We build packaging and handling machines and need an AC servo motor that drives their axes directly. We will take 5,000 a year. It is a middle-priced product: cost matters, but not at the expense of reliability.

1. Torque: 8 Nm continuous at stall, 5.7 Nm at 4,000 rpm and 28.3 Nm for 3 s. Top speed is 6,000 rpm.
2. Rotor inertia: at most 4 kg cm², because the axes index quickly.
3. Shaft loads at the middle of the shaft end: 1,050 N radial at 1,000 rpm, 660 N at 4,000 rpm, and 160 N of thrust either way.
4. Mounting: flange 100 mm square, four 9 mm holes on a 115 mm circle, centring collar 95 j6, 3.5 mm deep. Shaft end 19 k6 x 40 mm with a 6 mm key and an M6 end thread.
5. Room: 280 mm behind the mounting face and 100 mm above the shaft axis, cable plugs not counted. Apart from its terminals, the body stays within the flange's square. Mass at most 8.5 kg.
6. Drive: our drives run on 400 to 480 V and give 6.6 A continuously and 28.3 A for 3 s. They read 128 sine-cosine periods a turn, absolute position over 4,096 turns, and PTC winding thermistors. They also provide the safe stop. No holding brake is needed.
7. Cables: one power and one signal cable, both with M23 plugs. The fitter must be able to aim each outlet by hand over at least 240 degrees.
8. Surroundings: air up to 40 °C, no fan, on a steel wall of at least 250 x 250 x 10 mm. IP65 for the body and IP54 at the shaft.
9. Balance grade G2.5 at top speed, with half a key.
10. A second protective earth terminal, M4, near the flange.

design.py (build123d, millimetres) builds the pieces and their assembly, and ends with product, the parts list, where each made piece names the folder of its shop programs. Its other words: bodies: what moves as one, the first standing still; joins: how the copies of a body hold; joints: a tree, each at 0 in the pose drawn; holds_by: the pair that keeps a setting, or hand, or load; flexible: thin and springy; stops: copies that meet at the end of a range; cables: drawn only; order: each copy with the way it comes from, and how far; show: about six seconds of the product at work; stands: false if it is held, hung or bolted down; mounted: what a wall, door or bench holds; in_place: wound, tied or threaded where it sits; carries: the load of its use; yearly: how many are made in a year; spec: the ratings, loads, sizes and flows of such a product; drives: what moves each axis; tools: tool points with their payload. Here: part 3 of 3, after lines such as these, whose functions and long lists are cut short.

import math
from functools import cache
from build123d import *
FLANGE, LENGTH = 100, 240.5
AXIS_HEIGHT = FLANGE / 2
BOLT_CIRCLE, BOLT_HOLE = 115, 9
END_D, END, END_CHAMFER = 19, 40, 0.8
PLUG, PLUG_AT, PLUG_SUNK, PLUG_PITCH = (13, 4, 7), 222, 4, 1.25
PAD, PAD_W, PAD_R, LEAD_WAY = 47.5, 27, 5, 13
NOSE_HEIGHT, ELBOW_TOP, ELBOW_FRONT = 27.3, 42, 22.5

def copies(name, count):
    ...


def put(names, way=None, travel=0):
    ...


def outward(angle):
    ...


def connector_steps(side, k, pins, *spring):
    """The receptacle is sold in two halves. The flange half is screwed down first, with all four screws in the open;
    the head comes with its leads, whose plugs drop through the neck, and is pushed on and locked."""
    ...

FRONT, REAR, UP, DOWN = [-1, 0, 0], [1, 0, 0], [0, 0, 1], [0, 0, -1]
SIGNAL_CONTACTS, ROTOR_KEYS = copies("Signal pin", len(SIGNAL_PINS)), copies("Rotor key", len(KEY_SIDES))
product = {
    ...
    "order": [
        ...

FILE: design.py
        put(["Phase plug-1", "Sensor plug-1"], REAR, 25),
        *(put(name, REAR, 25) for name in ("Earth lug-1", "Lock washer-2", "Earth screw-1")),
        put("@rear end", REAR, 25), put(copies("Housing screw", 4), REAR, 55),
        put("@rotor", FRONT, 175), put(copies("Flange screw", 8), FRONT, 40),
        *connector_steps("Signal", 1, SIGNAL_CONTACTS),
        put(["Encoder case-1", "Encoder shaft-1", "Torque support-1"], REAR, 55), put("Encoder screw-1", REAR, 60), put(copies("Support screw", 2), REAR, 45),
        {"put": ["Encoder plug-1"], "path": [[0, 0, PLUG_SUNK + 2], [20, 0, 0]]},
        put("@cover", REAR, 15), put(copies("Cover screw", 4), REAR, 15),
        *(put(name, UP, 20) for name in ("Earth stud-1", "Lock nut-1", *copies("Earth washer", 3), "Lock washer-1", "Earth nut-1", "Earth label-1")),
        put("Shaft key-1", outward(0), 10), put(["Rating label-1", "Warning label-1"], outward(180), 10),
    ],
    "show": [{"move": {"signal swivel": 100, "power swivel": -60}, "seconds": 1}, {"move": {"shaft": 180}, "seconds": 0.8}, {"move": {"shaft": -90}, "seconds": 0.8},
             {"move": {"shaft": 1080}, "seconds": 2.6, "steady": True}, {"move": {"signal swivel": 0, "power swivel": 0}, "seconds": 1}],
    "carries": [{"on": ["Shaft-1"], "newtons": 1050}],
    "stands": False,
    "mounted": ["Front flange-1"],
    "spec": {
        "size": [END + LENGTH, FLANGE, AXIS_HEIGHT + PAD + ELBOW_TOP], "grams": 7500, "volts": 400, "watts": 2390, "ip": 54,  # at the shaft; the body is IP65 with its plugs on
        "mates": [["Front flange-1", f"PCD {BOLT_CIRCLE}"]],
        "loads": [{"joint": "shaft", "newton_metres": 28.3}, {"on": "Shaft-1", "newtons": 1050, "way": DOWN, "at": [-END / 2, 0, AXIS_HEIGHT]},
                  {"on": "Shaft-1", "newtons": 160, "way": REAR, "at": [-END, 0, AXIS_HEIGHT]}],
    },
}
